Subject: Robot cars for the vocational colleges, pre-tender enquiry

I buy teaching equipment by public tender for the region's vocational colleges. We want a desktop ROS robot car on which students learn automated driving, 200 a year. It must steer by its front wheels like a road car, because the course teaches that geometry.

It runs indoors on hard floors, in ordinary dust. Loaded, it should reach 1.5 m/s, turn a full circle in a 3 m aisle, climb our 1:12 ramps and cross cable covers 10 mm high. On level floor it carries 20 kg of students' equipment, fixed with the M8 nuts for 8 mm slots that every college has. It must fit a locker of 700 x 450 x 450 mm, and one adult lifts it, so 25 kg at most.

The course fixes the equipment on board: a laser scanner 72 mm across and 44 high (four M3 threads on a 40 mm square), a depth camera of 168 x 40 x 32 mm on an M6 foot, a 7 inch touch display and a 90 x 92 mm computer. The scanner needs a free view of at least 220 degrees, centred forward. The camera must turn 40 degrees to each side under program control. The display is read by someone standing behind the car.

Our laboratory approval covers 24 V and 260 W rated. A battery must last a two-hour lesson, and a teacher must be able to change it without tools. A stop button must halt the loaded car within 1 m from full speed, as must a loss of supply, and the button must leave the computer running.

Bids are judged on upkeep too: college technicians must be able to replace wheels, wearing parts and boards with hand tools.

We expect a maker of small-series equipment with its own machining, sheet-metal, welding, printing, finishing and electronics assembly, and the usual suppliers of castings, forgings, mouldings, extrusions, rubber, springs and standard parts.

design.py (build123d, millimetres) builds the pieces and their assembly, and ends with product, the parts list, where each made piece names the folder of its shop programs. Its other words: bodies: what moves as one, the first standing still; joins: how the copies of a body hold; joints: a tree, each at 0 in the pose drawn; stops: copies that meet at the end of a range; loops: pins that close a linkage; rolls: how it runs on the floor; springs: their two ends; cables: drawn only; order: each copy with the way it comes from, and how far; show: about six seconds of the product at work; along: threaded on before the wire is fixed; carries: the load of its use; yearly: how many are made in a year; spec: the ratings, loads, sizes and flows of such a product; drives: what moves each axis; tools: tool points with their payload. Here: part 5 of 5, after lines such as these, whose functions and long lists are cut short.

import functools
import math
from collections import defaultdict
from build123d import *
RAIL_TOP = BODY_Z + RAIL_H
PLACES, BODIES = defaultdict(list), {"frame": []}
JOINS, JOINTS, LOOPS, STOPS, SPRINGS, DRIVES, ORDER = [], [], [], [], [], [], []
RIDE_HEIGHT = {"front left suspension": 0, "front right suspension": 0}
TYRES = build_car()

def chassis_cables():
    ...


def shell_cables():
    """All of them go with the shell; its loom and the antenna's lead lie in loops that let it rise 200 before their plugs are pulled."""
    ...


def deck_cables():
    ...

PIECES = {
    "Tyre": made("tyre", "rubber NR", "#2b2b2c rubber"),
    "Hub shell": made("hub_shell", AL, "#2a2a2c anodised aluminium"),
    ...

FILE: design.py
product = {
    "name": "Desktop ROS robot car",
    "yearly": 200,
    "pieces": PIECES,
    "bodies": BODIES,
    "joins": JOINS,
    "joints": JOINTS,
    "loops": LOOPS,
    "stops": STOPS,
    "springs": SPRINGS,
    "drives": DRIVES,
    "rolls": {"along": [0, -1, 0], "wheels": [[f"{corner} wheel", tyre] for corner, tyre in TYRES.items()]},
    "tools": [{"on": "Top plate-1", "at": [0, 0, RAIL_TOP], "payload_kg": 20}],
    "carries": [{"on": ["Rail-1", "Rail-2"], "newtons": 200}],
    # Supply: battery, 24 V (29.4 full) 30 A -> 25 A fuse -> main relay (30 A; its coil runs through a 2 A fuse and the main switch) -> 24 V rail.
    #   The charge socket joins behind the 25 A fuse through a 5 A one and a diode, so that its pin is dead from outside. A 1 A fuse feeds the lamps, 0.1 A.
    # Stop circuit: main switch -> the stop button's NC contact -> the coils of the drive relay and of each driver board's two brake relays.
    #   The button, the main switch or a loss of supply drops them all: the drive rail goes dead, and the brake relays take the windings off the bridges and
    #   short them. The loaded car then stops from 1.8 m/s in an estimated 0.7 m, and on 5 degrees only creeps, at 0.08 m/s.
    # Drive rail, 24 V, wired for 28 A peak and 12 A rated: from the 24 V rail through the drive relay. The stop circuit precharges it through 23.5 ohm, and the controller
    #   measures it, closes the relay only when it is up, and sees a welded contact. Above 31.8 V a comparator switches in the brake resistor, 215 W peak.
    #   The controller holds the two hub motors together to 75 W, so that the whole car stays within 260 W and this rail within (75 + 74)/24 = 6.2 A.
    #   Each hub motor, 5 A rated and 12 A peak: its own driver board (1.5 mm2 supply; CAN and stop circuit by a second lead). One lead through the shaft has
    #   3 x 0.75 mm2 for the phases and 7 x 0.08 mm2 for Hall sensors and encoder, 5 V; its crimped contacts pass the bore and then click into their plug.
    #   Only the left driver's second lead has a fifth core, which grounds its address pin; it is too short to reach the right driver.
    # 7.4 V 10 A, servo converter (on the drive rail, 5 A fuse), so the stop button cuts both servos: steering servo, 6 A at stall, on the controller's servo
    #   socket with its pulse line; pan servo, 2.5 A at stall, through a 3 A fuse, the shell's loom and the deck power board, which gives its pulse.
    # 12 V 10 A, main converter (8 A fuse, 1 mm2): accessory socket (5 A fuse); deck, 3 A (5 A fuse), by one lead with CAN and 7.4 V through two grommets.
    # 5 V 3 A and 3.3 V on the controller board: radio receiver (S.BUS), inertial sensor, microcontroller; it reads the stop button behind its contact.
    #   The steel body shields the receiver, so a coaxial lead runs from its MMCX socket through the top plate's clips to the antenna on the tail.
    # Deck power board: 5 V 3 A for the computer, and from it the display (HDMI, USB); 5 V 3 A for the USB hub, 1.1 A, which feeds lidar and camera
    #   and carries CAN to the computer; 12 V through a transistor for the fan.
    # Button, switch, sockets, lamps and deck meet at the shell's junction block, and one 14-way plug. No two sockets of a board with different volts are alike.
    "cables": chassis_cables() + shell_cables() + deck_cables(),
    "order": ORDER,
    "show": [
        {"move": {"roll": 250, "lidar": 720, "fan": 1440}, "seconds": 1.5},
        {"move": {**RIDE_HEIGHT, "steering": 45, "camera pan": 40, "lidar": 1200}, "seconds": 1},
        {"move": {**RIDE_HEIGHT, "steering": -45, "camera pan": -40, "camera tilt": 12, "lidar": 1920}, "seconds": 1.5},
        {"move": {**RIDE_HEIGHT, "steering": 0, "camera pan": 0, "camera tilt": 0, "lidar": 2400}, "seconds": 1},
        {"move": {"roll": 0, "lidar": 2880, "fan": 2880}, "seconds": 1.5},
    ],
    "spec": {"grams": 20500, "volts": 24, "watts": 260},
}
